**Background**

We equip research and survey ships. Their masts are short, so they lose radio contact with boats and shore parties beyond the horizon. We need a tethered multirotor drone that hovers over the ship as a radio mast. It draws its power from a deck cabinet that we already have, with winch and dock. We will build 25 a year.

**Goals**

- Carry 7 kg of payload in all. Up to 1 kg of it is a camera or aerial, in a round body of 76 mm, outside with a free view.
- Fly for 400 hours without landing.
- Reach at least 1.4 times the hover thrust, with payload and full tether, for gusts.
- Stay up when any one motor or motor controller fails.
- Keep two minutes of hover power on board, to land when the ship's supply fails.
- A stop switch on deck must kill every drive, even if the flight computer hangs.
- The cover comes off without tools.

**Constraints**

- Mass: 18 kg without payload and tether.
- Size: 660 mm high when standing; within 1.9 m square over the turning rotors.
- Tether, given: 5 mm thick, 152 m long, 6 kg, 800 V DC, 10 kW, two optical fibres. The winch pulls with 200 N during docking.
- Dock, given: a centring pyramid 750 mm square at its base and 150 mm high, with 45° sides. The tether enters at its top.
- Rain, sun and salt spray. It never goes into the water.
- Parts for one aircraft: at most 30,000 euros. Tooling for the whole design: at most 25,000 euros.

**Design reasoning**

**Lift, and what happens when a motor dies**

The tooling limit will push me toward aluminium, so I size the lift for an aircraft above the 18 kg target. Taking 21.6 kg with its cables, 7 kg of payload and 6 kg of tether, hover needs about 340 N. Gusts at 1.4 times that ask for 476 N.

Four single rotors in a 1.9 m square could be 0.92 m across. They would hover on about 2.5 kW of ideal power, against 3.1 kW for four coaxial pairs of 737 mm. But a dead motor then drops a corner. Eight 600 mm rotors in one layer also fit, but they need eight arms, and two of them would blow on the hull. So I take four pods, each with an upper and a lower rotor turning opposite ways. At 950 by 940 mm between pod axes, neighbouring discs clear each other by about 200 mm.

I estimate 66 N a rotor at peak after coaxial losses, 530 N in all. If one rotor stops, its pod and the diagonal one give 66 N each and the other two 132 N each: 396 N, still above 340. The torques balance if the diagonal pod runs only the rotor that turns opposite to the survivor.

The propellers sit straight on outrunner motors. A gearbox would allow smaller motors, but it would wear through flights of 400 hours. I expect 1.8 N m at 2,500 rpm in hover. A 100 rpm/V motor gives 0.095 N m per ampere, so that is 19 A, against 25 A continuous and 30 A peak (2.8 N m). Each shaft runs in two sealed 6901 bearings, preloaded to 90 N by a wave spring. The upper rotor's lift pulls against that spring. With the stack's scatter it may give only 72 N, too close to an estimated 66 N: the lift has to be measured, and a stronger spring fitted if need be.

**Arms, and a hull that must not twist**

I design each pod for 140 N. The arm is 50 mm square tube with a 1 mm wall, in 6061. At the outer bolt, 328 mm from the rotor axis, the moment is 46 N m. With a section modulus of about 2,940 mm³ that is 16 MPa, so stiffness governs. Round tube would need saddles at the hull; the square one fits between two flat bulkheads. Two shoulder screws 70 mm apart hold it, and the outer one takes 140 × 398 / 70 = 800 N. Reamed sleeves through the tube carry the clamping, so its walls are not crushed.

The hull is a folded tray of 1.5 mm 5052 sheet, 232 mm wide and 92 mm high. An open tray would twist under diagonal thrust, so three screwed 1 mm decks close it into a box. The rotors must never run with a deck off or unscrewed, because the open tray is too weak. So one screw of each deck, tightened last, presses a contact under the tray's lip. The flight computer reads the three contacts only before it starts the drives, so they cannot stop them in flight. Carbon laminate would be lighter, but moulds for hull and frame and the hand lay-up do not fit the cost aim. The cover carries nothing from arms or tether, so it is 1.5 mm ASA formed over one tool. It stands on four pegged rests and is held by four knurled screws. Aeroplane rules ask for 25 mm at a propeller's tip. If the crease in the cover's sides rose all the way to the tail, the upper rotors there would pass it at about 20 mm. So the crease levels off at 155 mm above the belly, and they clear the cover by about 27 mm as drawn. Tolerances of cover and arms must stay within the 2 mm to spare, which is to be worked out before its tool is cut.

**Standing astride the dock**

The rails must lie outside the 750 mm base, which puts them under the lower rotors. Vertical legs would pass through the discs. I therefore lean four struts in from the corners to the belly; they pass the lower blade tips at about 40 mm. The rails are 28 mm tube on an 800 mm square, 772 mm clear inside. Each corner joins two rails and a leaning strut, so corners and strut feet are investment castings in A356, with the tubes bonded over their spigots.

The tether hangs from the middle of the belly on a fork, a link and a grip with two crossed pins, so it can lean any way. A 10 mm aluminium spider inside the floor ties the fork to the strut feet and takes the 200 N.

**From 800 V to eight motors**

The tether's supply goes to a fused board in a gasketed box, and on to eight converters that make 50 V. They lose about 2%, or 200 W at full power. They sit four to a finned sink let into the floor, each with a sealed fan. I estimate 2 W/K a sink, so 50 K of rise.

The speed controllers could go into the pods, but a closed tube cannot cool them. I put them in pairs on finned sinks in the hull's walls, near the inner edge of the rotor discs. One lead runs from each controller through the arm, with a plug at the controller and one in the pod, so that a motor or an arm comes off.

A 44.4 V, 6 Ah battery backs the 50 V bus through a diode switch. Hover takes 1.8 N m × 262 rad/s × 8 = 3.8 kW at the shafts, or about 4.4 kW from the bus at 85%. The battery's 266 Wh would last about three and a half minutes; I count on three.

The deck stop opens the 800 V supply. By fibre and by radio it also reaches a separate receiver, which opens the battery switch without the flight computer.

**Making 25 a year**

Sheet pieces are laser cut and folded. Pod tubes and the motors' mounts, bases and caps are turned from 6061, the shafts from stainless steel. Small housings, rests and sockets are sintered in PA12, which needs no moulds. Besides drilling and bonding jigs, that leaves four dedicated tools: the cover's, two wax dies and the controller sink's extrusion die.

Assembly starts with the tray, its nuts, spider, deck contacts and inner bulkheads. Motors and arms are built on the bench. Two arms hang on an outer bulkhead, are pushed against the inner one and bolted, and only then is the outer bulkhead riveted. Sinks, input box, landing frame, decks and cover follow, with propellers and tether last. For service the cover lifts off, and the middle deck comes out on six screws to open the way to the 800 V box.

**Check against the brief**

- Payload: to be proof-loaded. At rest, 69 N in the middle of one payload rail gives about 20 MPa at its threaded holes; the tray's lips and the cradle's rubber buffers are not worked out. The tail cradle takes the 76 mm body. Its view is open aft and down through a 64 mm hole, but ribs and hoops cross it sideways; they must be cut back if your camera or aerial looks that way.
- 400 hours: to be tested.
- Thrust reserve: 530 / 340 = 1.56 by estimate; to be tested.
- One drive lost: 396 N against 340 N on paper; to be tested in flight. The six running motors then draw about 25 A each, their whole continuous rating, so their heating has to be worked out.
- Two minutes of reserve: about three by estimate; to be tested.
- Deck stop: provided, to be tested.
- Cover without tools: met, four knurled screws. The upper blades must first be turned along the hull, or the cover's sides catch them on the way up.
- Mass: missed. I expect 20.5 kg, and about 1.1 kg of cables on top, in part the price of aluminium over carbon. A carbon hull and frame would save perhaps 2 to 3 kg of the 3.6 kg too much. Will you accept 21.6 kg, or pay for carbon and still accept up to 19.6 kg, with the stiffening of arms and bulkheads on top of either?
- Height: met, about 640 mm of 660 at the cover's crown.
- Footprint: met, 1,686 by 1,676 mm over the discs, within 1,900.
- Tether supply: peak thrust takes 7.3 kW at the shafts, about 8.7 kW from the tether, under 10 kW; to be tested.
- Winch pull: the load path is there; to be proof-loaded. Near the dock, holding against it takes 281 + 200 = 481 N of thrust. With a drive lost only 396 N remain, so the winch must then pull with less than 115 N. Can yours?
- Dock: met, 11 mm a side at the base, with the tether fittings about 40 mm above its top.
- Weather: to be tested. The hull is vented, not sealed, and the foam strips under its cover do not run all round.
- Cost: not costed; parts (30,000 euros) and tooling (25,000) both need quotes before release. Folded sheet, stock tube and sintered nylon serve the aim.

Weak spots of the present design: with a rigid root the arms would resonate near 80 Hz, but thin sheet is no rigid root, and I expect their first modes inside the rotors' speed range. A tap test on the prototype must settle that. Arms and bulkheads must be stiffened until these modes clear the rotors' speeds and the beat of their blades, 83 Hz in hover, or an arm may crack in flight. By how much has to be worked out; it adds mass. The air that reaches the controller sinks has to be measured.

The model that follows does not have the stiffer arms and bulkheads yet. They hold up its release; the mass waits for your answer.

design.py (build123d, millimetres) builds the pieces and their assembly, and ends with product, the parts list, where each made piece names the folder of its shop programs. Its other words: bodies: what moves as one, the first standing still; joins: how the copies of a body hold; joints: a tree, each at 0 in the pose drawn; cables: drawn only; order: each copy with the way it comes from, and how far; show: about six seconds of the product at work; slack: loose by nature, but captive; yearly: how many are made in a year; spec: the ratings, loads, sizes and flows of such a product; drives: what moves each axis; tools: tool points with their payload; balances: it walks, flies, swims or balances. Part 1 of 4:

FILE: design.py
"""Tethered relay aircraft with eight rotors in four coaxial pairs. Its own zero is the middle of the belly; the nose points to -x."""

import functools
import math

from build123d import *


# ---- Layout
BELLY_Z = 370
POD_X, POD_Y, POD_Z = 475, 470, 88
DIHEDRAL = 8
CORNERS = [(-1, -1), (1, -1), (1, 1), (-1, 1)]
BLADE_ANGLES = [21, -19, 30, 25, -20, -38, -39, 55]  # upper and lower rotor of each corner
SPINS = [1, -1, -1, 1, 1, -1, -1, 1]  # 1 turns anticlockwise, seen from above
CLEAR = {3: 3.4, 4: 4.5, 5: 5.5, 6: 6.6}  # clearance holes, ISO 273
PITCH = {3: 0.5, 4: 0.7, 5: 0.8}
BOND = 0.2  # glue line
LEAD_IN = 0.4

SHELL_WALL, SHELL_DRAFT, SHELL_LEAN, ROOF_PITCH = 1.5, 3, 25, 10
SKIRT_Z, SKIRT_HALF = -2, 123.7
SHELL_ROWS = [(-560, 98, 148), (-330, 115, 196), (-100, 133, 234), (130, 150, 257), (360, 154, 258), (620, 155, 231)]  # x, crease, eave; the crease levels off to clear the upper tail rotors
CREASE_R, SHOULDER_R, CROWN_R = 20, 32, 270
NOSE_X, NOSE_KNEE, NOSE_BROW, NOSE_R = -540, (-536, 75), (-504, 190), 14
NOTCH_Z, NOTCH_IN, NOTCH_NOSE, NOTCH_R = 88, 262, -512, 7
TAIL_FOOT, TAIL_KNEE = 474, (556, 215)
CAP_FOOT, CAP_KNEE, CAP_Z, CAP_TONGUE, CAP_WALL = 481, (573, 222), 95, 12, 1.6
LOUVRES, LOUVRE_Z, LOUVRE_PITCH, LOUVRE = 6, 125, 14, (130, 5)
FILTER, TAIL_SEAL = (106, 150, 3), (10, 222, 3)  # behind the louvres, and under the cap's foot
VENT_AT, VENT, VENT_SLOPE, VENT_LAP, MEMBRANE_T = (14, 232), (120, 7), 5, 5, 0.4
SHELL_SCREW_X, SHELL_SCREW_Z, SHELL_SCREW_HOLE = 124, 26, 5
SHELL_POST = (7.1, 6)  # clinched standoff that each thumb screw clamps the shell against
SEAL, SEAL_SET = (500, 14, 7), 1.35  # spray strip, drawn at its free thickness and squeezed to 4.4 to 5.1
REST_XS, REST, REST_PEG, PEG_HOLE, PEG_SLOT = (-185, 432), (24, 14, 4), (5, 8), 5.4, 9  # the shell stands on four pegged rests; the slots at the tail let it grow

TRAY_T, TRAY_HALF, TRAY_H, LIP = 1.5, 116, 92, 17
FLOOR_HALF = 111
PLATE_T, FLANGE, FLANGE_HALF, FLANGE_HOLE = 1.5, 17, 96, 11  # bulkheads
CHEEK = [(FLANGE_HALF, 9), (TRAY_HALF, 9), (160, 15), (160, 73), (TRAY_HALF, 84), (FLANGE_HALF, 84)]
WINDOW, WINDOW_R, WINDOW_Z = (96, 62), 10, 45  # cable way in the inner bulkheads
RIVET_D, RIVET_HOLE, RIVET_YS = 3, 3.2, (-84, -28, 28, 84)
WINDOW_LAP, WINDOW_SEAL_T, WINDOW_LEADS_Z = 6, 2, 42
CLINCH = {3: (4.2, 6.3, 1.5), 4: (5.4, 7.9, 2)}  # hole, body, height
EARTH_AT, BOND_X, LUG_T, TOOTHED_T = (170, 12), 180, 0.8, 0.5  # studs on bare spots of the walls
LUG_BARREL, LUG_L, LUG_RISE = 7.8, 18.3, 2.5
LANYARD_Z, LANYARD_HOLE = 12, 2.5
DECK_T, DECK_HALF, DECK_NOSE, DECK_FLANGE, FLANGE_YS = 1, 113, -531, 12, (-70, 70)
LIP_XS, CARRIER_XS, BEAM_XS = (-405, -110, -52, 0, 52, 340, 405), (110, 240), (-340, -210)  # M4 screws, which close the tray into a box against twist
DECK_SLOT_X, DECK_SLOT = 80, 32  # cable ways between the three decks
TRIM_L, TRIM_WALL, TRIM_LEG = 180, 1.2, 3  # rubber on edges that cables pass
DECK_WINDOWS = [(175, 0, 80, 160), (290, 0, 64, 160), (368, 0, 40, 160), (411, 60, 30, 60), (411, -60, 30, 60),
                (-275, 44, 96, 72), (-275, -44, 96, 72), (-390, 58, 56, 60), (-390, -58, 56, 60)]
BRACE_H, BRACE_FOOT, BRACE_KNEE, BRACE_OUT, BRACE_TIP, BRACE_RIVET, BRACE_WEB = 64, -77, -56, 16, 42, (-69, 20), 5
SPIDER_T, SPIDER_ARM, SPIDER_BAR, SPIDER_HUB = 10, (9, 20), 12, 14
CARRIER, BEAM = (10, 12), (15, 1.5)  # payload rails, and the channels under the battery
CONTACT, CONTACT_PLUNGER, CONTACT_XS = (8, 14, 8), 2, (-110, 0, 340)  # one under a screw of each deck

ARM_W, ARM_WALL, ARM_R, ARM_IN, ARM_OUT = 50, 1, 5, 419, 16
ARM_PLAY, ARM_CABLE_HOLE = 0.6, 25
ARM_BOLTS = [(-398, -6), (-328, 0)]  # along and above its middle line: upside down, the arm would meet the floor
SLEEVE_D, SLEEVE_HOLE, BOLT_D, BOLT_PLAY, BOLT_SHOULDER = 10, 10.02, 6, 0.03, 55  # ISO 7379 shoulder screws in reamed holes
WASHERS = {5: (5.3, 10, 1), 6: (6.4, 12, 1.6)}  # ISO 7089
BUSH_NOSE, BUSH_SPIGOT, BUSH_WALL = 3, 6, 1.5
POD_D, POD_WALL, POD_L = 75, 1.5, 176
POD_MOUTH, POD_SEAT = (73.1, 8), (72.4, 15)  # bore and depth: the O-ring passes the screw holes freely and seals behind them
SOCKET_H, SOCKET_WALL, LOCK_AT, LOCK_Z, LOCK_HOLE = 72, 2.2, (16, -13), 31.5, 3
LIGHT_SCREW_Z, LIGHT_D, LIGHT_PAD, LIGHT_RIM, LIGHT_FLOOR, LIGHT_BORE, LIGHT_HOLE = 27, 34, 40.5, 44, 39, 28, 8
DOME_D, DOME_H, DOME_SPIGOT, DOME_ROOM = 30, 10, 3, (22, 4.5)
LIGHT_BOARD_D, BOARD_T = 26, 1.6
TAPPING_PILOT = 2.3

# ---- Motor, measured from the end of the pod tube
MOTOR_D = 89
MOUNT_T, MOUNT_PLUG, MOUNT_BORE, MOUNT_PLAY, MOUNT_SCREW_Z = 3, 14, 63, 0.08, -4.5
O_RING, O_GROOVE_D, O_GROOVE_W, O_RING_Z = (69, 1.5), 70, 2, -11.2  # deeper in the pod than the screws
LEAD_D, LEAD_HOLE, LEAD_Y = 6, 8, 26.5
DRAIN_Y = -LEAD_Y  # a second such hole, on the arm's side, drains the pod through the lower mount; a blind grommet shuts it in the upper one
BASE_HUB, BASE_GAP, BASE_EDGE, BASE_FLOOR, BASE_TOP, BASE_RIM = 48, 6, 1, 12, 19.5, 3
BASE_PILOT, BASE_PCD, BASE_CLOCK = (30, 2), 40, 22.5
BASE_VENTS, BASE_VENT_IN, BASE_VENT_OUT, SPOKE, VENT_R = 8, 23, 41, 4, 3.2
BEARING, BEARING_ZS, BEARING_SEAT, BEARING_SHOULDER = (12, 24, 6), (4, 34), 24.03, 21.5  # 6901, set in retaining compound
STATOR_D, STATOR_BORE, STATOR_Z, STATOR_H, TEETH, STATOR_PLAY = 81, 28, 24, 12, 24, 0.04
RING_Z, RING_H, RING_BORE, MAGNETS, MAGNET = 20, 20, 86, 28, (2, 7.5, 14)
CAP_SPIGOT, CAP_RIM, CAP_TOP, CAP_HUB, CAP_HUB_T, CAP_BORE = 2.5, 44.5, 53, 40, 6, 82
CAP_VENTS, CAP_VENT_IN, CAP_VENT_OUT = 8, 21, 39.5
SHAFT_END, SHAFT_COLLAR, SHAFT_PILOT, SHAFT_PRESS, SHAFT_PLAY, SHAFT_BORE = -2, 15, 10, 0.03, 0.04, (7, 40)
JOURNAL, SLIP_JOURNAL = 12.01, 11.98  # ground: k6 under the upper bearing only, a sliding fit from there down
PRELOAD_SPRING = (12.4, 16, 2.5)  # 5 high when free, 36 N/mm: 90 N, and 72 to 97 N over the stack's scatter, against 66 N of lift
CIRCLIP_GROOVE, CIRCLIP_T, SHIM = (11.5, 1.1), 1, (12.1, 18, 1)  # DIN 471 12 x 1 and DIN 988; they carry the upper rotor's lift
ADAPTER_D, ADAPTER_H, PROP_PCD, CLAMP_D, CLAMP_T = 32, 13, 23, 34, 2
PROP_HUB_D, PROP_HUB_H = 40, 14
BLADE = [(17, 19, 12, 0), (45, 28, 10, 13), (80, 52, 8, 21), (125, 66, 7, 18), (200, 61, 5, 12), (280, 47, 4, 9), (340, 30, 2.5, 7), (368, 13, 1.5, 6)]  # radius, chord, thickness, angle

# ---- Heat sinks and what they cool
GASKET_T, GASKET_FITTED = 1, 0.85
SINK_X, SINK_Z, SINK_L, SINK_H, SINK_BASE, SINK_OUT, SINK_FINS, SINK_FIN = 312, 46, 86, 66, 5, 46, 7, 2
SINK_SCREW, SINK_WINDOW = (37, 24), (64, 60)
ESC, ESC_Z, ESC_SCREW, ESC_EAR = (62, 16, 28), 15, (24, 9), 3.5
ESC_PLUG, ESC_PIN, ESC_SOCKET_Y = (14, 10, 16), (8, 6), 10.5  # a socket in each end, so that it passes the window without leads
COOLER_X, COOLER, COOLER_R, COOLER_SCREWS = 305, (130, 168, 4.5), 5, [(x, y) for x in (-58, 58) for y in (-77, 0, 77)]
COOLER_FINS, COOLER_FIN, COOLER_GAP, COOLER_FIN_L, COOLER_FIN_H, COOLER_OPENING = 15, 1.5, 5, 148, 17, (94, 152)
FAN, FAN_PITCH, FAN_RECESS, FAN_LEAD = (80, 15), 71.5, 6, (228, 32)  # let into the fins: about 2 W/K, so 100 W a sink at 10 kW is 50 K
COOLER_BOND = (-60.5, -39)  # M4 on a bare spot, for the earth strap
CONVERTER, CONVERTER_YS, CONVERTER_SCREW, CONVERTER_EAR = (111, 36, 9.4), (-58.5, -19.5, 19.5, 58.5), (51, 13.5), 4
POST_X, POST_Y, POST_H, INLET_X = 38, 9, 5, -42  # converter terminals

# ---- Boards and avionics
BOARD_R = 3
BUS_BOARD, BUS_ESC_YS, BUS_LINK_X, BUS_LINK_Y = (76, 162), (42, 66), -26, 12
BUS_AUX_X, BUS_AUX_YS = 29, {"avionics": -56, "controller": -44, "fan": 50}
INPUT_BOARD, INPUT_HOLE, INPUT_YS, INPUT_FEED_Y, INPUT_LOW, INPUT_LEAD_Z = (142, 136), 60, (-39, -13, 13, 39), 57, 8, 20.5
BOX, BOX_WALL, BOX_RIM, BOX_SCREW, COVER_T, GROMMET_HOLE = (164, 140, 38.5), 1.6, (9, 3), 5, 2, 12
AVIONICS_BOARD, AVIONICS_Y, AVIONICS_HOLES, AVIONICS_POST = (110, 60), -66, (100, 50), 10
AVIONICS_PLUGS = {"supply": (38, 21), "light 1": (-47, -7), "light 2": (47, -7), "light 3": (47, 7), "light 4": (-47, 7), "network": (-22, 23), "payload": (4, 23)}
AUTOPILOT, AUTOPILOT_HOLES, ISOLATOR = (84, 56, 24), (72, 44), (8, 13)
NETWORK, NETWORK_Y, UNIT_SCREW = (84, 50, 22), 66, 30
SWITCH, SWITCH_X, SWITCH_SCREW, SWITCH_SOCKET_X, LINK_PLUG_Y = (50, 100, 20), -125, 42, -7, 34
MODULE, MODULE_X, MODULE_YS, MODULE_SCREW = (44, 18, 11), -136, (-66, -87), 14
RECEIVER, RECEIVER_Y = (44, 30, 14), 80
BATTERY, BATTERY_WALL, BATTERY_RIM, BATTERY_SCREW_Y = (160, 92, 62), 2, 14, 36
STRAP, STRAP_X = (20, 1.2), 40
BATTERY_PLUG, BATTERY_PIN, BATTERY_POLE_Y = (14, 28, 20), (8, 10), 6.5
MOTOR_PLUG = (22, 8, 34)
ANTENNA_XS, ANTENNA_SCREW = (-405, 412), 12
BUTTON_X, BUTTON_D = -150, 16  # a lock-out, which is worked only while the drives have no power
PORT_D, PORT_X, PORT_TAIL = 16, 402, 15  # M12 sockets of IEC 61076-2-101 in the belly, with 25 free round the plug

FRAME_HALF, FRAME_DROP, STRUT_TOP = 400, 355, 88
RAIL_D, STRUT_D, TUBE_WALL, CORNER_D, CORNER_STUB, STRUT_L = 28, 25, 1, 30, 36, 474
SPIGOT_L, SPIGOT_WALL, CORNER_WALL, CORNER_PAD, CORNER_DRILL, CAST_R = 38, 2, 4.5, 12, (18.5, 65), 2
FOOT_T, FOOT_HALF, FOOT_FLARE, FOOT_ROOT, FOOT_WALL, FOOT_SCREW = 6, 30, 40, -28, 3, (-8, 24)

# ---- Tether anchor
TETHER_D, CONNECTOR_X, CONNECTOR_D = 5, 112, 22
PIN_D, PIN_PLAY, PIN_ZS = 6, 0.05, (-22, -52)
FORK_W, FORK_GAP, FORK_BASE, FORK_LUG, FORK_SCREW_Y = 25, 16.4, (52, 5), 22, 19
LINK_T, LINK_GAP, LINK_END, LINK_SLOT = 16, 12.4, 9, 15
GRIP_D, GRIP_TOP, GRIP_L, GRIP_TONGUE, GRIP_FLATS = 22, 8, 68, 12, 14
GRIP_BORE, GRIP_SLOT, GRIP_THREAD = (10.5, 51), (7, -36, -19), (12, 10)  # M12 x 1.5 for the bend relief
GRIP_PIN, GRIP_PIN_Z = (5, 20), -24
RELIEF_L = 56

# ---- Payload mount
BUFFER, BUFFER_THREAD, BUFFER_HOLES = (15, 15), 4, (56, 36)
BRACKET_HALF, BRACKET_H, BRACKET_Z, BRACKET_WINDOW = 53, 58, 46, 22
BRACKET_CHEEK = [(0, 29), (36, 29), (112, -74), (92, -92), (58, -66), (36, -29), (0, -29)]
BRACKET_HOLES = [(24, 12, 16), (24, -13, 16), (48, -14, 16), (60, -38, 16), (83, -60, 13)]  # x, z, diameter
CRADLE_AT, CRADLE_TILT, CRADLE_L, CRADLE_R, CRADLE_END_R, CRADLE_WALL, CRADLE_BAR, CRADLE_RIBS = (98, -42), 30, 124, 53, 43, 3, 6, 6
CRADLE_BOSSES, CRADLE_HOLE = [(-34, 0), (-16, -26)], 13
CRADLE_LEDGE, CAMERA_D, CAMERA_BOSS, CAMERA_SCREW_L, INSERT = 64, 76, (10, 50), 16, (5, 6)

# ---- Worked out from the above
ARM_FACE = ARM_W / 2 + ARM_PLAY / 2
TRAY_END = POD_X + ARM_FACE + FLANGE
WALL_END = POD_X - ARM_FACE - PLATE_T - 0.2
BOLT_SPOTS = [tuple((Pos(0, POD_Y, POD_Z) * Rot(DIHEDRAL, 0, 0) * Pos(0, s, h)).position)[1:] for s, h in ARM_BOLTS]
BOLT_HOLES = [(b * y, z) for y, z in BOLT_SPOTS for b in (-1, 1)]
FLANGE_XS = [a * (POD_X + b * (ARM_FACE + FLANGE_HOLE)) for a in (-1, 1) for b in (-1, 1)]
LIP_Y = TRAY_HALF - FLANGE_HOLE
DECK_SPOTS, BEAM_SPOTS, CARRIER_SPOTS, REST_SPOTS = ([(x, b * LIP_Y) for x in xs for b in (-1, 1)] for xs in (LIP_XS, BEAM_XS, CARRIER_XS, REST_XS))
LIP_SPOTS = DECK_SPOTS + BEAM_SPOTS + CARRIER_SPOTS
FLANGE_SPOTS = [(x, y) for x in FLANGE_XS for y in FLANGE_YS]
DECK_TOP = TRAY_H + DECK_T
CONTACT_Z = DECK_TOP - 6  # the end of an M4 x 6 deck screw
STRUT_WAY = Vector(STRUT_TOP - FRAME_HALF, STRUT_TOP - FRAME_HALF, FRAME_DROP)
STRUT_SLOPE = math.degrees(math.asin(FRAME_DROP / STRUT_WAY.length))
FOOT_STUB = STRUT_WAY.length - CORNER_STUB - STRUT_L
CORNER_WAYS = [(Vector(-1, 0, 0), RAIL_D), (Vector(0, -1, 0), RAIL_D), (STRUT_WAY.normalized(), STRUT_D)]
FOOT_TILT = Rot(0, 90 + STRUT_SLOPE, 0)
FOOT_EARS = [(FOOT_SCREW[0], b * FOOT_SCREW[1]) for b in (-1, 1)]
RAIL_L = 2 * (FRAME_HALF - CORNER_STUB)
FEET = [Rot(0, 0, 90 * k) * Pos(STRUT_TOP, STRUT_TOP) * Rot(0, 0, 45) for k in range(4)]
FOOT_SPOTS = [tuple((foot * Pos(*ear)).position)[:2] for foot in FEET for ear in FOOT_EARS]
FORK_SPOTS = [(0, -FORK_SCREW_Y), (0, FORK_SCREW_Y)]
INPUT_SPOTS = [(a * INPUT_HOLE, b * INPUT_HOLE) for a, b in CORNERS]
SINK_SPOTS = [(a * SINK_SCREW[0], b * SINK_SCREW[1]) for a, b in CORNERS]
ESC_SPOTS = [(a * ESC_SCREW[0], b * ESC_Z + a * ESC_SCREW[1]) for b in (1, -1) for a in (1, -1)]
CONVERTER_SPOTS = [(a * CONVERTER_SCREW[0], y + a * CONVERTER_SCREW[1]) for y in CONVERTER_YS for a in (1, -1)]
POST_YS = [y + b * POST_Y for y in CONVERTER_YS for b in (-1, 1)]
AVIONICS_SPOTS = [(a * AVIONICS_HOLES[0] / 2, b * AVIONICS_HOLES[1] / 2) for a, b in CORNERS]
AUTOPILOT_SPOTS = [(a * AUTOPILOT_HOLES[0] / 2, b * AUTOPILOT_HOLES[1] / 2) for a, b in CORNERS]
BATTERY_X, BATTERY_Z = sum(BEAM_XS) / 2, DECK_TOP + BEAM[0] + BATTERY_WALL
BATTERY_SPOTS = [(x - BATTERY_X, b * BATTERY_SCREW_Y) for x in BEAM_XS for b in (-1, 1)]
FAN_SPOTS = [(a * FAN_PITCH / 2, b * FAN_PITCH / 2) for a, b in CORNERS]
BOX_SPOTS = [(a * (BOX[0] / 2 + BOX_SCREW), b * (BOX[1] / 2 + BOX_SCREW)) for a in (-1, 0, 1) for b in (-1, 0, 1) if a or b]
LID = (BOX[0] + 2 * BOX_RIM[0], BOX[1] + 2 * BOX_RIM[0])
MODULE_SPOTS = [(a * MODULE_SCREW, 0) for a in (-1, 1)]
WINDOW_LEADS = {1: (34, -4), -1: (22, 6), 0: (10, 16)}  # upper motor, lower motor, light: y at the window, and place across the arm
BUFFER_SPOTS = [(a * BUFFER_HOLES[0] / 2, b * BUFFER_HOLES[1] / 2) for a, b in CORNERS]
UNDER_DECK = [*AUTOPILOT_SPOTS, *[(x, AVIONICS_Y + y) for x, y in AVIONICS_SPOTS], *[(a * UNIT_SCREW, NETWORK_Y) for a in (-1, 1)],
              *[(MODULE_X + x, y) for y in (*MODULE_YS, RECEIVER_Y) for x, _ in MODULE_SPOTS], *[(SWITCH_X, b * SWITCH_SCREW) for b in (-1, 1)], *[(x, b * ANTENNA_SCREW) for x in ANTENNA_XS for b in (-1, 1)]]
BATTERY_POLES = [(0, -BATTERY_POLE_Y), (0, BATTERY_POLE_Y)]
STRAP_HALF = BATTERY[1] / 2 + 0.5 + BATTERY_WALL
RING_TOP = RING_Z + RING_H
PROP_Z = CAP_TOP + ADAPTER_H + PROP_HUB_H / 2
CLAMP_Z = CAP_TOP + ADAPTER_H + PROP_HUB_H
SPRING_Z = BEARING_ZS[0] - PRELOAD_SPRING[2]
CIRCLIP_Z = SPRING_Z - SHIM[2] - CIRCLIP_T
COOLER_Z = TRAY_T + GASKET_FITTED
CONVERTER_Z = COOLER_Z + COOLER[2]
BUS_Z = CONVERTER_Z + CONVERTER[2] + POST_H
BOX_Z = TRAY_T + SPIDER_T
INPUT_Z = BOX_Z + BOX_WALL + INPUT_LOW
LID_Z = BOX_Z + BOX[2] + GASKET_FITTED
BRACKET_X = POD_X + ARM_FACE + PLATE_T + BUFFER[1]
CRADLE = Pos(CRADLE_AT[0], 0, CRADLE_AT[1]) * Rot(0, -CRADLE_TILT, 0)
CRADLE_SPOTS = [(p.X, p.Z) for p in ((CRADLE * Pos(x, 0, z)).position for x, z in CRADLE_BOSSES)]
ON = (Align.CENTER, Align.CENTER, Align.MIN)
UNDER = (Align.CENTER, Align.CENTER, Align.MAX)


def ring_of(count, diameter, start=0):
    """Evenly spaced spots on a circle."""
    return [(diameter / 2 * math.cos(a), diameter / 2 * math.sin(a)) for a in (math.radians(start + 360 * k / count) for k in range(count))]


def outline(plane, *corners):
    """A closed polygon on a plane."""
    with BuildSketch(plane) as shape:
        with BuildLine():
            Polyline(*corners, close=True)
        make_face()
    return shape.sketch


def circles(plane, diameter, spots):
    with BuildSketch(plane) as shape:
        with Locations(*spots):
            Circle(diameter / 2)
    return shape.sketch


def folded(plane, t, *corners):
    """The section of a folded sheet along its middle line, with an inside radius of one thickness."""
    points = [Vector(*c) for c in corners]
    ways = [(b - a).normalized() for a, b in zip(points, points[1:])]
    pairs = list(zip([ways[0], *ways], [*ways, ways[-1]]))
    mitres = [Vector(-u.Y - v.Y, u.X + v.X) * (t / 2 / (1 + u.dot(v))) for u, v in pairs]
    with BuildSketch(plane) as section:
        with BuildLine():
            Polyline(*[p + m for p, m in zip(points, mitres)], *[p - m for p, m in zip(points, mitres)][::-1], close=True)
        make_face()
        for p, m, (u, v) in list(zip(points, mitres, pairs))[1:-1]:
            inward = m if u.cross(v).Z > 0 else -m
            fillet(section.vertices().sort_by_distance(p + inward)[0], t)
            fillet(section.vertices().sort_by_distance(p - inward)[0], 2 * t)
    return section.sketch


def vent_windows(count, inner, outer, start):
    """Windows between spokes."""
    with BuildSketch() as windows:
        Circle(outer)
        Circle(inner, mode=Mode.SUBTRACT)
        with PolarLocations(outer, count, start):
            Rectangle(2 * outer - inner, SPOKE, mode=Mode.SUBTRACT)
        fillet(windows.vertices(), VENT_R)
    return windows.sketch


# ---------------------------------------------------------------- Shell
def shell_section(x, crease, eave, inset, foot):
    draft, lean, pitch = (math.tan(math.radians(a)) for a in (SHELL_DRAFT, SHELL_LEAN, ROOF_PITCH))
    at_crease = SKIRT_HALF - (crease - SKIRT_Z) * draft
    at_eave = at_crease - (eave - crease) * lean
    ridge = eave + at_eave * pitch
    side = [(SKIRT_HALF + (SKIRT_Z - foot + inset) * draft, foot - inset), (at_crease, crease), (at_eave, eave)]
    with BuildSketch(Plane.YZ.offset(x)) as section:
        Polygon(*side, (0, ridge), *[(-y, z) for y, z in side[::-1]], align=None)
        for z, radius in ((crease, CREASE_R), (eave, SHOULDER_R), (ridge, CROWN_R)):
            fillet([v for v in section.vertices() if abs(v.Y - z) < 0.01], radius)
        if inset:
            offset(amount=-inset, kind=Kind.INTERSECTION)
    return section.sketch


@functools.cache
def hull(inset=0.0, foot=SKIRT_Z):
    """The fuselage, or what lies an inset under its skin, with both ends cut square."""
    with BuildPart() as body:
        loft([shell_section(*row, inset, foot) for row in SHELL_ROWS])
    return body.part


@functools.cache
def nosed_hull(inset=0.0, foot=SKIRT_Z):
    slope = (NOSE_KNEE[0] - NOSE_X) / (NOSE_KNEE[1] - SKIRT_Z)
    with BuildPart() as body:
        add(hull(inset, foot))
        with BuildSketch(Plane.XZ):
            with BuildLine():
                front = Line((NOSE_X + inset - 60 * slope, SKIRT_Z - 60), (NOSE_KNEE[0] + inset, NOSE_KNEE[1]))
                brow = TangentArc(front @ 1, (NOSE_BROW[0] + inset, NOSE_BROW[1]), tangent=front % 1)
                Polyline(brow @ 1, (NOSE_X - 60, NOSE_BROW[1]), (NOSE_X - 60, SKIRT_Z - 60), front @ 0)
            make_face()
        extrude(amount=2 * SKIRT_HALF, both=True, mode=Mode.SUBTRACT)
        boxes = [(e, e.bounding_box()) for e in body.edges()]
        fillet([e for e, box in boxes if box.max.X < NOSE_BROW[0] + 10 and box.size.Z > 1], NOSE_R - inset)
    return body.part


def tail_line(foot, knee, shift=0):
    """The overhanging edge at the tail, from the notch up past the roof."""
    return [(foot + shift, NOTCH_Z), (knee[0] + shift, knee[1]), (knee[0] + shift, 300)]


def shell_notches():
    """What is routed out of each side: room for arms and heat sinks, and the slope of the tail."""
    with BuildSketch(Plane.XZ) as cuts:
        Polygon((NOTCH_NOSE, -30), (-NOTCH_IN, -30), (-NOTCH_IN, NOTCH_Z), (NOTCH_NOSE, NOTCH_Z), align=None)
        Polygon((NOTCH_IN, -30), (700, -30), (700, 300), *tail_line(TAIL_FOOT, TAIL_KNEE)[::-1], (NOTCH_IN, NOTCH_Z), align=None)
        fillet([v for v in cuts.vertices() if abs(v.Y - NOTCH_Z) < 0.1 and v.X < TAIL_FOOT - 1], NOTCH_R)
    return cuts.sketch


def vent_slot(more=0.0):
    with BuildSketch(Plane.XZ) as slot:
        with Locations(VENT_AT):
            SlotOverall(VENT[0] + 2 * more, VENT[1] + 2 * more, rotation=VENT_SLOPE)
    return slot.sketch


def make_shell():
    with BuildPart() as shell:
        add(nosed_hull())
        add(nosed_hull(SHELL_WALL, SKIRT_Z - 5), mode=Mode.SUBTRACT)
        extrude(shell_notches(), amount=2 * SKIRT_HALF, both=True, mode=Mode.SUBTRACT)
        extrude(vent_slot(), amount=2 * SKIRT_HALF, dir=(0, -1, 0), mode=Mode.SUBTRACT)
        extrude(circles(Plane.XZ, SHELL_SCREW_HOLE, [(a * SHELL_SCREW_X, SHELL_SCREW_Z) for a in (-1, 1)]), amount=2 * SKIRT_HALF, both=True, mode=Mode.SUBTRACT)
    return shell.part


def tail_slice(inset, front, back, foot=CAP_Z):
    with BuildPart() as piece:
        extrude(outline(Plane.XZ, *front, *back[::-1]), amount=2 * SKIRT_HALF, both=True)
        split(bisect_by=Plane.XY.offset(foot), keep=Keep.TOP)
        add(hull(inset), mode=Mode.INTERSECT)
    return piece.part


def make_tail_cap():
    """The dark rim and louvred end wall, with a tongue that is bonded inside the shell."""
    edge = functools.partial(tail_line, TAIL_FOOT, TAIL_KNEE)
    end = functools.partial(tail_line, CAP_FOOT, CAP_KNEE)
    with BuildPart() as cap:
        add(tail_slice(0.0, edge(BOND), end()))
        add(tail_slice(SHELL_WALL + BOND, edge(-CAP_TONGUE), edge(2)))
        add(tail_slice(SHELL_WALL + BOND + CAP_WALL, edge(-2 * CAP_TONGUE), end(-2), CAP_Z - 1), mode=Mode.SUBTRACT)
        with BuildSketch(Plane.YZ.offset(TAIL_FOOT)):
            with Locations(*[(0, LOUVRE_Z + k * LOUVRE_PITCH) for k in range(LOUVRES)]):
                SlotOverall(*LOUVRE)
        extrude(amount=CAP_KNEE[0] - TAIL_FOOT, mode=Mode.SUBTRACT)
    return cap.part


def vent_layer(more, outer, inner):
    with BuildPart() as layer:
        extrude(vent_slot(more), amount=2 * SKIRT_HALF, dir=(0, -1, 0))
        add(hull(outer), mode=Mode.INTERSECT)
        add(hull(inner), mode=Mode.SUBTRACT)
    return layer.part


def make_vent_strip():
    """Fills the slot in the shoulder and is bonded behind it; its pinholes even out the pressure through a membrane."""
    with BuildPart() as strip:
        add(vent_layer(VENT_LAP, SHELL_WALL + BOND, SHELL_WALL + BOND + CAP_WALL))
        add(vent_layer(-2 * BOND, 0.4, SHELL_WALL + 1))
        with BuildSketch(Plane.XZ):
            with Locations(Pos(*VENT_AT) * Rot(0, 0, VENT_SLOPE)), GridLocations(VENT[0] / 5, 1, 5, 1):
                Circle(1)
        extrude(amount=2 * SKIRT_HALF, dir=(0, -1, 0), mode=Mode.SUBTRACT)
    return strip.part


def make_vent_membrane():
    back = SHELL_WALL + BOND + CAP_WALL
    return vent_layer(1.5, back, back + MEMBRANE_T)


def make_shell_rest():
    """Bonded inside the shell. It stands on the deck and sets the height of the thumb screws' holes, and its peg finds the place."""
    (long, high, foot), (peg, deep) = REST, REST_PEG

    def wall(z):
        return SKIRT_HALF - SHELL_WALL - BOND - (DECK_TOP + z - SKIRT_Z) * math.tan(math.radians(SHELL_DRAFT)) - LIP_Y
    with BuildPart() as rest:
        extrude(outline(Plane.YZ, (-peg, 0), (wall(0), 0), (wall(high), high), (wall(high) - 2, high), (0, foot), (-peg, foot)), amount=long / 2, both=True)
        revolve(outline(Plane.XZ, (0, 0), (peg / 2, 0), (peg / 2, -3), (peg / 4, -deep), (0, -deep)), Axis.Z)
    return rest.part


def peg_holes(plane):
    with BuildSketch(plane) as holes:
        with Locations(*REST_SPOTS[:2]):
            Circle(PEG_HOLE / 2)
        with Locations(*REST_SPOTS[2:]):
            SlotOverall(PEG_SLOT, PEG_HOLE)
    return holes.sketch


def make_shell_seal():
    with BuildPart() as seal:
        with BuildSketch():
            RectangleRounded(SEAL[0], SEAL[1], 3)
            with GridLocations(2 * SHELL_SCREW_X, 1, 2, 1):
                Circle(4, mode=Mode.SUBTRACT)
        extrude(amount=SEAL[2])
    return seal.part


# ---------------------------------------------------------------- Chassis
def make_tray():
    side, low, high = TRAY_HALF - TRAY_T / 2, TRAY_T / 2, TRAY_H - TRAY_T / 2
    half = [(side, low), (side, high), (TRAY_HALF - LIP, high)]
    with BuildPart() as tray:
        extrude(folded(Plane.YZ, TRAY_T, *[(-y, z) for y, z in half[::-1]], *half), amount=WALL_END, both=True)
        with BuildSketch():  # the floor runs on under the arms
            RectangleRounded(2 * TRAY_END, 2 * FLOOR_HALF, 8)
        extrude(amount=TRAY_T)
        with BuildSketch():
            with GridLocations(2 * COOLER_X, 1, 2, 1):
                RectangleRounded(*COOLER_OPENING, 2)
                with Locations(*COOLER_SCREWS):
                    Circle(CLEAR[3] / 2)
            with Locations(*[(x, y) for x in FLANGE_XS for y in RIVET_YS]):
                Circle(RIVET_HOLE / 2)
            with Locations(*FOOT_SPOTS, *FORK_SPOTS):
                Circle(CLEAR[5] / 2)
            with Locations((CONNECTOR_X, 0)):
                Circle(CONNECTOR_D / 2 + 0.15)
            with Locations((BUTTON_X, 0)):
                Circle(BUTTON_D / 2 + 0.15)
            with GridLocations(2 * PORT_X, 1, 2, 1):
                Circle(PORT_D / 2 + 0.15)
            with Locations(*[(a * FAN_LEAD[0], a * FAN_LEAD[1]) for a in (-1, 1)]):
                Circle(GROMMET_HOLE / 2)
        extrude(amount=TRAY_T, mode=Mode.SUBTRACT)
        with BuildSketch(Plane.XZ):  # both walls
            with Locations((-SINK_X, SINK_Z), (SINK_X, SINK_Z)):
                RectangleRounded(*SINK_WINDOW, 2)
                with Locations(*SINK_SPOTS):
                    Circle(CLINCH[3][0] / 2)
            with Locations(*[(a * (POD_X - ARM_FACE - PLATE_T + BRACE_RIVET[0]), BOLT_SPOTS[1][1] + b * BRACE_RIVET[1]) for a, b in CORNERS]):
                Circle(RIVET_HOLE / 2)
            with Locations((-SHELL_SCREW_X, SHELL_SCREW_Z), (SHELL_SCREW_X, SHELL_SCREW_Z)):
                Circle(SHELL_POST[0] / 2)
            with Locations((0, 61)), GridLocations(98, 1, 5, 1):  # lightening holes behind the shell
                SlotOverall(80, 32)
        extrude(amount=TRAY_HALF, both=True, mode=Mode.SUBTRACT)
        extrude(circles(Plane.XZ, CLEAR[4], [EARTH_AT, (-BOND_X, EARTH_AT[1])]), amount=-TRAY_HALF, mode=Mode.SUBTRACT)
        extrude(circles(Plane.XZ, CLEAR[4], [(BOND_X, EARTH_AT[1])]), amount=TRAY_HALF, mode=Mode.SUBTRACT)
        extrude(circles(Plane.XY.offset(TRAY_H), CLINCH[4][0], LIP_SPOTS), amount=-TRAY_T, mode=Mode.SUBTRACT)
        extrude(peg_holes(Plane.XY.offset(TRAY_H)), amount=-TRAY_T, mode=Mode.SUBTRACT)
    return tray.part


def bulkhead(openings):
    """One of the two plates that an arm is bolted between; x = 0 is the face toward the arm."""
    low, high = TRAY_T + PLATE_T / 2, TRAY_H - PLATE_T / 2
    with BuildPart() as plate:
        extrude(folded(Plane.XZ, PLATE_T, (FLANGE, low), (PLATE_T / 2, low), (PLATE_T / 2, high), (FLANGE, high)), amount=FLANGE_HALF, both=True)
        with BuildSketch(Plane.YZ) as cheeks:
            Polygon(*CHEEK, align=None)
            fillet(cheeks.vertices().group_by(Axis.X)[-1], 5)
            mirror(about=Plane.YZ)
        extrude(amount=PLATE_T)
        extrude(circles(Plane.YZ, BOLT_D, BOLT_HOLES), amount=PLATE_T, mode=Mode.SUBTRACT)
        extrude(openings, amount=PLATE_T, dir=(1, 0, 0), mode=Mode.SUBTRACT)
        extrude(circles(Plane.XY.offset(TRAY_T), RIVET_HOLE, [(FLANGE_HOLE, y) for y in RIVET_YS]), amount=PLATE_T, mode=Mode.SUBTRACT)
        extrude(circles(Plane.XY.offset(TRAY_H), CLINCH[4][0], [(FLANGE_HOLE, y) for y in FLANGE_YS]), amount=-PLATE_T, mode=Mode.SUBTRACT)
    return plate.part


def make_inner_bulkhead():
    with BuildSketch(Plane.YZ) as window:
        with Locations((0, WINDOW_Z)):
            RectangleRounded(*WINDOW, WINDOW_R)
    return bulkhead(window.sketch)


def make_outer_bulkhead():
    with BuildSketch(Plane.YZ) as holes:
        with Locations((0, BRACKET_Z)):
            with Locations(*BUFFER_SPOTS):
                Circle(CLEAR[4] / 2)
        with Locations((0, LANYARD_Z)):
            Circle(LANYARD_HOLE / 2)
    return bulkhead(holes.sketch)


def make_window_seal():
    """Shuts the cable way against the spray in the arm bay. A knife slit from hole to hole lets the plugs through"""
    with BuildPart() as seal:
        with BuildSketch():
            RectangleRounded(WINDOW[0] + 2 * WINDOW_LAP, WINDOW[1] + 2 * WINDOW_LAP, WINDOW_R + WINDOW_LAP)
            for motor, (y, _) in WINDOW_LEADS.items():
                with Locations((0, WINDOW_LEADS_Z - WINDOW_Z)), GridLocations(2 * y, 1, 2, 1):
                    Circle((LEAD_D if motor else 3) / 2, mode=Mode.SUBTRACT)
        extrude(amount=WINDOW_SEAL_T)
    return seal.part


def make_arm_brace():
    """Ties a bulkhead's cheek (at x = 0) to the tray's wall (at y = 0)."""
    knee, elbow = Vector(BRACE_KNEE, PLATE_T / 2), Vector(-PLATE_T / 2, BRACE_OUT)
    along = (elbow - knee).normalized()
    wide, high = (elbow - knee).length - 16, BRACE_H - 2 * BRACE_WEB - 2
    with BuildPart() as brace:
        extrude(folded(Plane.XY, PLATE_T, (BRACE_FOOT, knee.Y), tuple(knee), tuple(elbow), (elbow.X, BRACE_TIP)), amount=BRACE_H / 2, both=True)
        with BuildSketch(Plane((knee + elbow) / 2, x_dir=along, z_dir=(along.Y, -along.X, 0))) as truss:
            Rectangle(wide, high)
            for way in (-1, 1):
                Rectangle(2 * BRACE_H, BRACE_WEB, rotation=way * math.degrees(math.atan2(high, wide)), mode=Mode.SUBTRACT)
            fillet(truss.vertices(), 1.2)
        extrude(amount=PLATE_T, both=True, mode=Mode.SUBTRACT)
        extrude(circles(Plane.XZ, RIVET_HOLE, [(BRACE_RIVET[0], b * BRACE_RIVET[1]) for b in (-1, 1)]), amount=-PLATE_T, mode=Mode.SUBTRACT)
        extrude(circles(Plane.YZ, CLEAR[6], [(BOLT_SPOTS[1][0] - TRAY_HALF, 0)]), amount=-PLATE_T, mode=Mode.SUBTRACT)
    return brace.part


def make_spider():
    """Lies on the floor, and takes the pull of the tether and the struts' bending in an uneven landing."""
    reach, (narrow, wide) = math.hypot(STRUT_TOP, STRUT_TOP) + FOOT_SCREW[0], SPIDER_ARM
    with BuildPart() as spider:
        with BuildSketch() as plan:
            SlotCenterToCenter(2 * FORK_SCREW_Y, SPIDER_HUB, rotation=90)
            with PolarLocations(0, 4, 45):
                Polygon((0, -narrow / 2), (reach, -wide / 2), (reach, wide / 2), (0, narrow / 2), align=None)
            with PolarLocations(reach, 4, 45):
                SlotCenterToCenter(2 * FOOT_SCREW[1], SPIDER_BAR, rotation=90)
            fillet([v for v in plan.vertices() if reach - SPIDER_BAR < math.hypot(v.X, v.Y) < reach - SPIDER_BAR / 2 + 1], 6)
        extrude(amount=SPIDER_T)
        extrude(circles(Plane.XY, 5, FOOT_SPOTS + FORK_SPOTS), amount=SPIDER_T, mode=Mode.SUBTRACT)
        extrude(circles(Plane.XY, 3, INPUT_SPOTS), amount=SPIDER_T, mode=Mode.SUBTRACT)
    return spider.part


def deck_openings():
    with BuildSketch() as openings:
        for x, y, long, wide in DECK_WINDOWS:
            with Locations((x, y)):
                RectangleRounded(long, wide, 10)
        with Locations(*LIP_SPOTS, *FLANGE_SPOTS):
            Circle(CLEAR[4] / 2)
        with Locations(*UNDER_DECK, *[(BATTERY_X + x, y) for x, y in BATTERY_SPOTS]):
            Circle(CLEAR[3] / 2)
        add(peg_holes(Plane.XY))
    return openings.sketch


def deck(start, end):
    with BuildPart() as plate:
        with BuildSketch():
            with Locations(((start + end) / 2, 0)):
                RectangleRounded(end - start, 2 * DECK_HALF, 8)
        extrude(amount=DECK_T)
        extrude(deck_openings(), amount=DECK_T, mode=Mode.SUBTRACT)
    return plate.part


def make_nose_deck():
    return deck(DECK_NOSE, -DECK_SLOT_X - DECK_SLOT / 2)


def make_avionics_deck():
    """Its flanges make a stiff base for the flight controller. It lifts out on six screws, and opens the way to the 800 V box."""
    half = DECK_SLOT_X - DECK_SLOT / 2
    side, high, low = half - DECK_T / 2, DECK_T / 2, DECK_T - DECK_FLANGE
    with BuildPart() as plate:
        extrude(folded(Plane.XZ, DECK_T, (-side, low), (-side, high), (side, high), (side, low)), amount=FLANGE_HALF, both=True)
        with BuildSketch():
            RectangleRounded(2 * (half - 4), 2 * DECK_HALF, 4)
        extrude(amount=DECK_T)
        extrude(deck_openings(), amount=DECK_T, mode=Mode.SUBTRACT)
    return plate.part


def make_tail_deck():
    return deck(DECK_SLOT_X + DECK_SLOT / 2, TRAY_END)


CARRIER_HOLES = [(0, y) for y in (-60, -20, 20, 60)]


def make_payload_rail():
    """Spans the tray from lip to lip; radios are screwed to its M4 threads."""
    wide, high = CARRIER
    with BuildPart() as rail:
        Box(wide, 2 * (DECK_HALF - 1), high, align=ON)
        extrude(circles(Plane.XY, CLEAR[4], [(0, -LIP_Y), (0, LIP_Y)]), amount=high, mode=Mode.SUBTRACT)
        extrude(circles(Plane.XY, 4, CARRIER_HOLES), amount=high, mode=Mode.SUBTRACT)
    return rail.part


BEAM_HOLES = [(b * y, d) for y, d in ((LIP_Y, CLEAR[4]), (BATTERY_SCREW_Y, CLEAR[3])) for b in (-1, 1)]


def make_battery_beam():
    """A channel from lip to lip; two of them carry the battery, and the deck none of it."""
    size, wall = BEAM
    with BuildPart() as beam:
        Box(size, 2 * (DECK_HALF - 1), size, align=ON)
        with Locations((0, 0, wall)):
            Box(size - 2 * wall, 2 * DECK_HALF, size, align=ON, mode=Mode.SUBTRACT)
        for y, diameter in BEAM_HOLES:
            extrude(circles(Plane.XY, diameter, [(0, y)]), amount=wall, mode=Mode.SUBTRACT)
    return beam.part


def make_battery_tray():
    """Lies on the beams, with its bosses down in them; the straps pass round its rounded underside, between guide ribs."""
    long, wide, boss = BATTERY[0] + 1, BATTERY[1] + 1, BEAM[0] - BEAM[1]
    with BuildPart() as tray:
        with BuildSketch():
            RectangleRounded(long + 2 * BATTERY_WALL, wide + 2 * BATTERY_WALL, 5)
        extrude(amount=BATTERY_RIM)
        fillet(tray.faces().sort_by(Axis.Z)[0].edges(), BATTERY_WALL)
        with Locations((0, 0, BATTERY_RIM)), GridLocations(2 * STRAP_X, 1, 2, 1), GridLocations(STRAP[0] + BATTERY_WALL + 0.6, 1, 2, 1):
            Box(BATTERY_WALL, wide + 4 * BATTERY_WALL, BATTERY_RIM - BATTERY_WALL, align=UNDER)
        with BuildSketch(Plane.XY.offset(BATTERY_WALL)):
            RectangleRounded(long, wide, 3)
        extrude(amount=BATTERY_RIM, mode=Mode.SUBTRACT)
        with BuildSketch():
            with GridLocations(54, 1, 2, 1):
                RectangleRounded(44, 68, 6)
        extrude(amount=BATTERY_WALL, mode=Mode.SUBTRACT)
        extrude(circles(Plane.XY, 8, BATTERY_SPOTS), amount=-boss)
        extrude(circles(Plane.XY.offset(-boss), TAPPING_PILOT, BATTERY_SPOTS), amount=9, mode=Mode.SUBTRACT)
    return tray.part


# ---------------------------------------------------------------- Arms and pods
ARM_PLANE = Plane.XZ.rotated((DIHEDRAL, 0, 0))  # across the arm, in the pod's coordinates; its normal points inboard


def arm_section(plane, more=0.0):
    with BuildSketch(plane) as section:
        RectangleRounded(ARM_W + 2 * more, ARM_W + 2 * more, ARM_R + more)
    return section.sketch


def make_arm():
    """Its origin lies on the rotor axis."""
    with BuildPart() as arm:
        extrude(arm_section(Plane.XZ.offset(-ARM_OUT)), amount=ARM_IN + ARM_OUT)
        extrude(arm_section(Plane.XZ.offset(-ARM_OUT), -ARM_WALL), amount=ARM_IN + ARM_OUT, mode=Mode.SUBTRACT)
        extrude(circles(Plane.YZ, SLEEVE_HOLE, ARM_BOLTS), amount=ARM_W, both=True, mode=Mode.SUBTRACT)
        Cylinder(ARM_CABLE_HOLE / 2, 2 * ARM_W, mode=Mode.SUBTRACT)
        extrude(circles(Plane.XY, LOCK_HOLE, [LOCK_AT]), amount=ARM_W, both=True, mode=Mode.SUBTRACT)
    return arm.part


def make_arm_sleeve():
    """Bears on the arm's reamed holes and stands proud of both sides, so that the bolt does not crush the tube."""
    with BuildPart() as sleeve:
        Cylinder(SLEEVE_D / 2, 2 * ARM_FACE)
        chamfer(sleeve.edges().filter_by(GeomType.CIRCLE), 0.3)
        Cylinder(BOLT_D / 2, 2 * ARM_FACE, mode=Mode.SUBTRACT)
    return sleeve.part


def make_arm_bush():
    """Leads the arm in between the bulkheads, and keeps the cables off its sawn edge."""
    spigot = -ARM_WALL - BOND
    with BuildPart() as bush:
        extrude(arm_section(Plane.XY), amount=BUSH_NOSE)
        chamfer(bush.faces().sort_by(Axis.Z)[-1].edges(), 1.2)
        extrude(arm_section(Plane.XY, spigot), amount=-BUSH_SPIGOT)
        extrude(arm_section(Plane.XY, spigot - BUSH_WALL), amount=BUSH_SPIGOT, both=True, mode=Mode.SUBTRACT)
        fillet(bush.faces().sort_by(Axis.Z)[-1].inner_wires()[0].edges(), 1)
    return bush.part


POD_BORE = [(POD_MOUTH[0] + 0.6, 0), (POD_MOUTH[0], -0.6), (POD_MOUTH[0], -POD_MOUTH[1]), (POD_SEAT[0], -POD_MOUTH[1] - 1), (POD_SEAT[0], -POD_SEAT[1])]  # diameter, z


def make_pod_tube():
    with BuildPart() as tube:
        Cylinder(POD_D / 2, POD_L)
        Cylinder(POD_D / 2 - POD_WALL, POD_L, mode=Mode.SUBTRACT)
        for b in (-1, 1):
            revolve(outline(Plane.XZ, *[(d / 2, b * (POD_L / 2 + z)) for d, z in ((0, 0), *POD_BORE, (0, -POD_SEAT[1]))]), Axis.Z, mode=Mode.SUBTRACT)
        extrude(arm_section(ARM_PLANE, BOND), amount=POD_D, mode=Mode.SUBTRACT)
        with Locations(*[(0, 0, b * (POD_L / 2 + MOUNT_SCREW_Z)) for b in (-1, 1)]), PolarLocations(POD_D / 2, 4, 45):
            Cylinder(CLEAR[3] / 2, 10, rotation=(0, 90, 0), mode=Mode.SUBTRACT)
        extrude(circles(Plane.XZ, LIGHT_HOLE, [(0, 0)]), amount=-POD_D, mode=Mode.SUBTRACT)
        extrude(circles(Plane.XZ, CLEAR[3], [(0, -LIGHT_SCREW_Z), (0, LIGHT_SCREW_Z)]), amount=-POD_D, mode=Mode.SUBTRACT)
    return tube.part


def make_pod_socket():
    """The T-joint inside the pod: the arm passes through the pod's wall into its tunnel. The light's screws set its height and clock it,
    the resin is injected afterwards, and two lock screws pin the arm in it."""
    radius, roof = POD_D / 2 - POD_WALL - BOND, Plane.XY.rotated((DIHEDRAL, 0, 0))
    with BuildPart() as room:
        Cylinder(radius, SOCKET_H)
        chamfer(room.edges().filter_by(GeomType.CIRCLE), 1)
    with BuildPart() as socket:
        Cylinder(radius + 5, SOCKET_H)
        Cylinder(radius - SOCKET_WALL, SOCKET_H, mode=Mode.SUBTRACT)
        extrude(arm_section(ARM_PLANE.offset(-ARM_OUT - SOCKET_WALL), BOND + SOCKET_WALL), amount=POD_D)
        extrude(circles(Plane.XZ.offset(-radius), 8, [(0, -LIGHT_SCREW_Z), (0, LIGHT_SCREW_Z)]), amount=9)
        extrude(circles(roof, 8, [LOCK_AT]), amount=LOCK_Z, both=True)
        add(room.part, mode=Mode.INTERSECT)
        extrude(arm_section(ARM_PLANE.offset(-ARM_OUT), BOND), amount=POD_D, mode=Mode.SUBTRACT)
        loft([arm_section(ARM_PLANE.offset(18), BOND - 0.1), arm_section(ARM_PLANE.offset(40), BOND + 1)], mode=Mode.SUBTRACT)  # lead-in
        extrude(circles(roof, TAPPING_PILOT, [LOCK_AT]), amount=LOCK_Z, both=True, mode=Mode.SUBTRACT)
        extrude(arm_section(ARM_PLANE.offset(-ARM_OUT - SOCKET_WALL), -3), amount=2 * SOCKET_WALL, mode=Mode.SUBTRACT)
        Cylinder(ARM_CABLE_HOLE / 2 + 1, SOCKET_H, mode=Mode.SUBTRACT)
        extrude(circles(Plane.XZ.offset(-radius), LIGHT_HOLE, [(0, 0)]), amount=6, mode=Mode.SUBTRACT)
        extrude(circles(Plane.XZ.offset(-radius), TAPPING_PILOT, [(0, -LIGHT_SCREW_Z), (0, LIGHT_SCREW_Z)]), amount=9, mode=Mode.SUBTRACT)
    return socket.part

def make_light_housing():
    """A saddle on the pod; z points outward from the pod's axis, y runs along the pod."""
    ears = [(0, -LIGHT_SCREW_Z), (0, LIGHT_SCREW_Z)]
    with BuildPart() as housing:
        with BuildSketch(Plane.XY.offset(POD_D / 3)) as plan:
            Polygon((0, -LIGHT_SCREW_Z - 11), (LIGHT_D / 2 + 1, 0), (0, LIGHT_SCREW_Z + 11), (-LIGHT_D / 2 - 1, 0), align=None)
            fillet([v for v in plan.vertices() if abs(v.X) < 1], 4.5)
        extrude(amount=LIGHT_PAD - POD_D / 3)
        with Locations((0, 0, LIGHT_RIM)):
            Cylinder(LIGHT_D / 2, LIGHT_RIM - POD_D / 3, align=UNDER)
        Cylinder(POD_D / 2, POD_L, rotation=(90, 0, 0), mode=Mode.SUBTRACT)
        with Locations((0, 0, LIGHT_FLOOR)):
            Cylinder(LIGHT_BORE / 2, LIGHT_RIM, align=ON, mode=Mode.SUBTRACT)
        Cylinder(LIGHT_HOLE / 2, LIGHT_RIM, align=ON, mode=Mode.SUBTRACT)
        extrude(circles(Plane.XY, CLEAR[3], ears), amount=LIGHT_RIM, mode=Mode.SUBTRACT)
    return housing.part


DOME_SPHERE = ((DOME_D / 2) ** 2 + (DOME_H - 1) ** 2) / (2 * (DOME_H - 1))


def make_light_dome():
    with BuildPart() as dome:
        with BuildSketch(Plane.XZ):
            with BuildLine():
                spigot, room = LIGHT_BORE / 2 - BOND, DOME_ROOM[1] - DOME_SPIGOT
                Polyline((0, DOME_H), (0, room), (DOME_ROOM[0] / 2, room), (DOME_ROOM[0] / 2, -DOME_SPIGOT), (spigot, -DOME_SPIGOT), (spigot, 0), (DOME_D / 2, 0), (DOME_D / 2, 1))
                RadiusArc((DOME_D / 2, 1), (0, DOME_H), -DOME_SPHERE)
            make_face()
        revolve(axis=Axis.Z)
    return dome.part


# ---------------------------------------------------------------- Motor
MOUNT_PLUG_D, MOUNT_NECK_D, MOUNT_NECK = POD_SEAT[0] - MOUNT_PLAY, POD_MOUTH[0] - MOUNT_PLAY, POD_MOUTH[1] - 0.5
MOUNT_PILOT_D = BASE_PILOT[0]
BASE_SPOTS = ring_of(4, BASE_PCD, BASE_CLOCK)
PROP_SPOTS = ring_of(4, PROP_PCD, 45)


def make_motor_mount():
    plug, neck, groove = MOUNT_PLUG_D / 2, MOUNT_NECK_D / 2, O_GROOVE_D / 2
    with BuildPart() as mount:
        revolve(outline(Plane.XZ, (MOUNT_PILOT_D / 2, MOUNT_T), (POD_D / 2, MOUNT_T), (POD_D / 2, 0), (neck, 0), (neck, 0.6 - MOUNT_NECK), (plug, -MOUNT_NECK),
                        (plug, O_RING_Z + O_GROOVE_W / 2), (groove, O_RING_Z + O_GROOVE_W / 2), (groove, O_RING_Z - O_GROOVE_W / 2), (plug, O_RING_Z - O_GROOVE_W / 2),
                        (plug, 1 - MOUNT_PLUG), (plug - 0.5, -MOUNT_PLUG), (MOUNT_BORE / 2, -MOUNT_PLUG), (MOUNT_BORE / 2, 0), (MOUNT_PILOT_D / 2, 0)), Axis.Z)
        extrude(circles(Plane.XY, CLEAR[4], BASE_SPOTS), amount=MOUNT_T, mode=Mode.SUBTRACT)
        extrude(circles(Plane.XY, LEAD_HOLE, [(0, LEAD_Y), (0, DRAIN_Y)]), amount=MOUNT_T, mode=Mode.SUBTRACT)
        with Locations((0, 0, MOUNT_SCREW_Z)), PolarLocations(plug, 4, 45):
            Cylinder(1.5, 14, rotation=(0, 90, 0), mode=Mode.SUBTRACT)
    return mount.part


BASE_PILOT_D = BASE_PILOT[0] - 0.06
STATOR_SEAT_D = STATOR_BORE - STATOR_PLAY
TUBE_D = STATOR_BORE + 3
BASE_UNDERSIDE = [(BASE_HUB, MOUNT_T), (BASE_HUB + 4, MOUNT_T + BASE_GAP), (MOTOR_D - 2 * BASE_EDGE, MOUNT_T + BASE_GAP), (MOTOR_D, MOUNT_T + BASE_GAP + BASE_EDGE)]  # diameter, z


def make_motor_base():
    """A vented dish with the tube that carries bearings and stator. It stands on its hub, so that the air gets in above the mount."""
    r, seat, shoulder, c = MOTOR_D / 2, BEARING_SEAT / 2, BEARING_SHOULDER / 2, LEAD_IN
    low, high, foot, top = BEARING_ZS[0] + BEARING[2], BEARING_ZS[1], MOUNT_T - BASE_PILOT[1], BEARING_ZS[1] + BEARING[2]
    with BuildPart() as base:
        revolve(outline(Plane.XZ, (seat + c, foot), (BASE_PILOT_D / 2 - c, foot), (BASE_PILOT_D / 2, foot + c), (BASE_PILOT_D / 2, MOUNT_T), *[(d / 2, z) for d, z in BASE_UNDERSIDE],
                        (r, BASE_TOP), (r - BASE_RIM, BASE_TOP), (r - BASE_RIM, BASE_FLOOR), (TUBE_D / 2, BASE_FLOOR), (TUBE_D / 2, STATOR_Z), (STATOR_SEAT_D / 2, STATOR_Z),
                        (STATOR_SEAT_D / 2, top - c), (STATOR_SEAT_D / 2 - c, top), (seat + c, top), (seat, top - c), (seat, high), (shoulder, high), (shoulder, low), (seat, low), (seat, foot + c)), Axis.Z)
        extrude(vent_windows(BASE_VENTS, BASE_VENT_IN, BASE_VENT_OUT, BASE_CLOCK), amount=BASE_FLOOR, mode=Mode.SUBTRACT)
        extrude(circles(Plane.XY, 4, BASE_SPOTS), amount=BASE_FLOOR, mode=Mode.SUBTRACT)
    return base.part


CAP_SPIGOT_D = RING_BORE - 0.06
CAP_UNDER = CAP_TOP - CAP_HUB_T


def make_bell_cap():
    r, spigot, c = MOTOR_D / 2, CAP_SPIGOT_D / 2, LEAD_IN
    with BuildPart() as cap:
        revolve(outline(Plane.XZ, (SHAFT_PILOT / 2, CAP_TOP), (CAP_HUB / 2, CAP_TOP), (r, CAP_RIM), (r, RING_TOP), (spigot, RING_TOP), (spigot, RING_TOP - CAP_SPIGOT + c), (spigot - c, RING_TOP - CAP_SPIGOT),
                        (CAP_BORE / 2, RING_TOP - CAP_SPIGOT), (CAP_BORE / 2, CAP_RIM - 2), (CAP_HUB / 2, CAP_UNDER), (SHAFT_PILOT / 2 + c, CAP_UNDER), (SHAFT_PILOT / 2, CAP_UNDER + c)), Axis.Z)
        extrude(vent_windows(CAP_VENTS, CAP_VENT_IN, CAP_VENT_OUT, 0), amount=CAP_TOP, mode=Mode.SUBTRACT)
        extrude(circles(Plane.XY, 4, PROP_SPOTS), amount=CAP_TOP, mode=Mode.SUBTRACT)
    return cap.part


SHAFT_TOP = CLAMP_Z - 0.2
SHAFT_THREAD = (11, 15)  # M5, and its drilled depth


def make_motor_shaft():
    """Its collar lies between the upper bearing and the cap; the upper end centres the propeller."""
    journal, groove, press, pilot, c = JOURNAL / 2, CIRCLIP_GROOVE[0] / 2, (SHAFT_PILOT + SHAFT_PRESS) / 2, (SHAFT_PILOT - SHAFT_PLAY) / 2, LEAD_IN
    slip, flank, collar = SLIP_JOURNAL / 2, CIRCLIP_Z + CIRCLIP_GROOVE[1], BEARING_ZS[1] + BEARING[2]
    with BuildPart() as shaft:
        revolve(outline(Plane.XZ, (SHAFT_BORE[0] / 2, SHAFT_END), (slip - c, SHAFT_END), (slip, SHAFT_END + c), (slip, CIRCLIP_Z), (groove, CIRCLIP_Z), (groove, flank), (slip, flank),
                        (slip, BEARING_ZS[1] - 1), (journal, BEARING_ZS[1]), (journal, collar), (SHAFT_COLLAR / 2, collar), (SHAFT_COLLAR / 2, CAP_UNDER), (press, CAP_UNDER), (press, CAP_TOP - 0.5), (pilot, CAP_TOP), (pilot, SHAFT_TOP - c), (pilot - c, SHAFT_TOP),
                        (2.5, SHAFT_TOP), (2.5, SHAFT_TOP - SHAFT_THREAD[0]), (2.1, SHAFT_TOP - SHAFT_THREAD[0]), (2.1, SHAFT_TOP - SHAFT_THREAD[1]), (0, SHAFT_TOP - SHAFT_THREAD[1] - 0.76),
                        (0, SHAFT_END + SHAFT_BORE[1] + 1.27), (SHAFT_BORE[0] / 2, SHAFT_END + SHAFT_BORE[1])), Axis.Z)
    return shaft.part


def make_prop_adapter():
    with BuildPart() as adapter:
        Cylinder(ADAPTER_D / 2, ADAPTER_H, align=ON)
        Cylinder(SHAFT_PILOT / 2, ADAPTER_H, align=ON, mode=Mode.SUBTRACT)
        chamfer(adapter.edges().filter_by(GeomType.CIRCLE), 0.3)
        extrude(circles(Plane.XY, CLEAR[4], PROP_SPOTS), amount=ADAPTER_H, mode=Mode.SUBTRACT)
    return adapter.part


def make_clamp_plate():
    with BuildPart() as plate:
        with BuildSketch():
            Circle(CLAMP_D / 2)
            Circle(CLEAR[5] / 2, mode=Mode.SUBTRACT)
            with Locations(*PROP_SPOTS):
                Circle(CLEAR[4] / 2, mode=Mode.SUBTRACT)
        extrude(amount=CLAMP_T)
    return plate.part


def make_stator():
    with BuildPart() as stator:
        with BuildSketch():
            Circle(26)
            with PolarLocations(STATOR_D / 2 - 8, TEETH):
                Rectangle(18, 3.4)
            with PolarLocations(STATOR_D / 2, TEETH):
                Rectangle(3, 8)
            Circle(STATOR_D / 2, mode=Mode.INTERSECT)
            Circle(STATOR_BORE / 2, mode=Mode.SUBTRACT)
            with PolarLocations(19.5, 8):
                Circle(3.5, mode=Mode.SUBTRACT)
        extrude(amount=STATOR_H)
        with Locations((0, 0, STATOR_H / 2)), PolarLocations(32.5, TEETH):  # coils
            Box(11.5, 6.4, STATOR_H + 6)
    return stator.part


def make_magnet_ring():
    with BuildPart() as ring:
        Cylinder(MOTOR_D / 2, RING_H, align=ON)
        Cylinder(RING_BORE / 2, RING_H, align=ON, mode=Mode.SUBTRACT)
        with Locations((0, 0, RING_H / 2)), PolarLocations(RING_BORE / 2 - MAGNET[0] / 2 + 0.1, MAGNETS):
            Box(MAGNET[0] + 0.2, MAGNET[1], MAGNET[2])
    return ring.part


def blade_section(radius, chord, thick, angle, hand):
    """A cambered aerofoil; near the hub it fills out to an oval."""
    camber = 0.04 * chord if radius > 50 else 0
    stations = [(1, 0.06), (0.7, 0.32), (0.35, 0.5), (0.1, 0.37)]
    top = [(hand * chord * (0.4 - s), camber * 4 * s * (1 - s) + thick * t) for s, t in stations]
    bottom = [(hand * chord * (0.4 - s), camber * 4 * s * (1 - s) - thick * t) for s, t in stations]
    with BuildSketch(Plane.YZ.offset(radius).rotated((hand * angle, 0, 0))) as section:
        with BuildLine():
            Spline(*top, (hand * chord * 0.4, 0), *bottom[::-1])
            Line(bottom[0], top[0])
        make_face()
    return section.sketch


def propeller(hand):
    with BuildPart() as prop:
        blade = loft([blade_section(*row, hand) for row in BLADE])
        add(blade.rotate(Axis.Z, 180))
        Cylinder(PROP_HUB_D / 2, PROP_HUB_H)
        Cylinder(SHAFT_PILOT / 2, PROP_HUB_H, mode=Mode.SUBTRACT)
        extrude(circles(Plane.XY, 4.2, PROP_SPOTS), amount=PROP_HUB_H, both=True, mode=Mode.SUBTRACT)
    return prop.part


def make_propeller_ccw():
    return propeller(1)
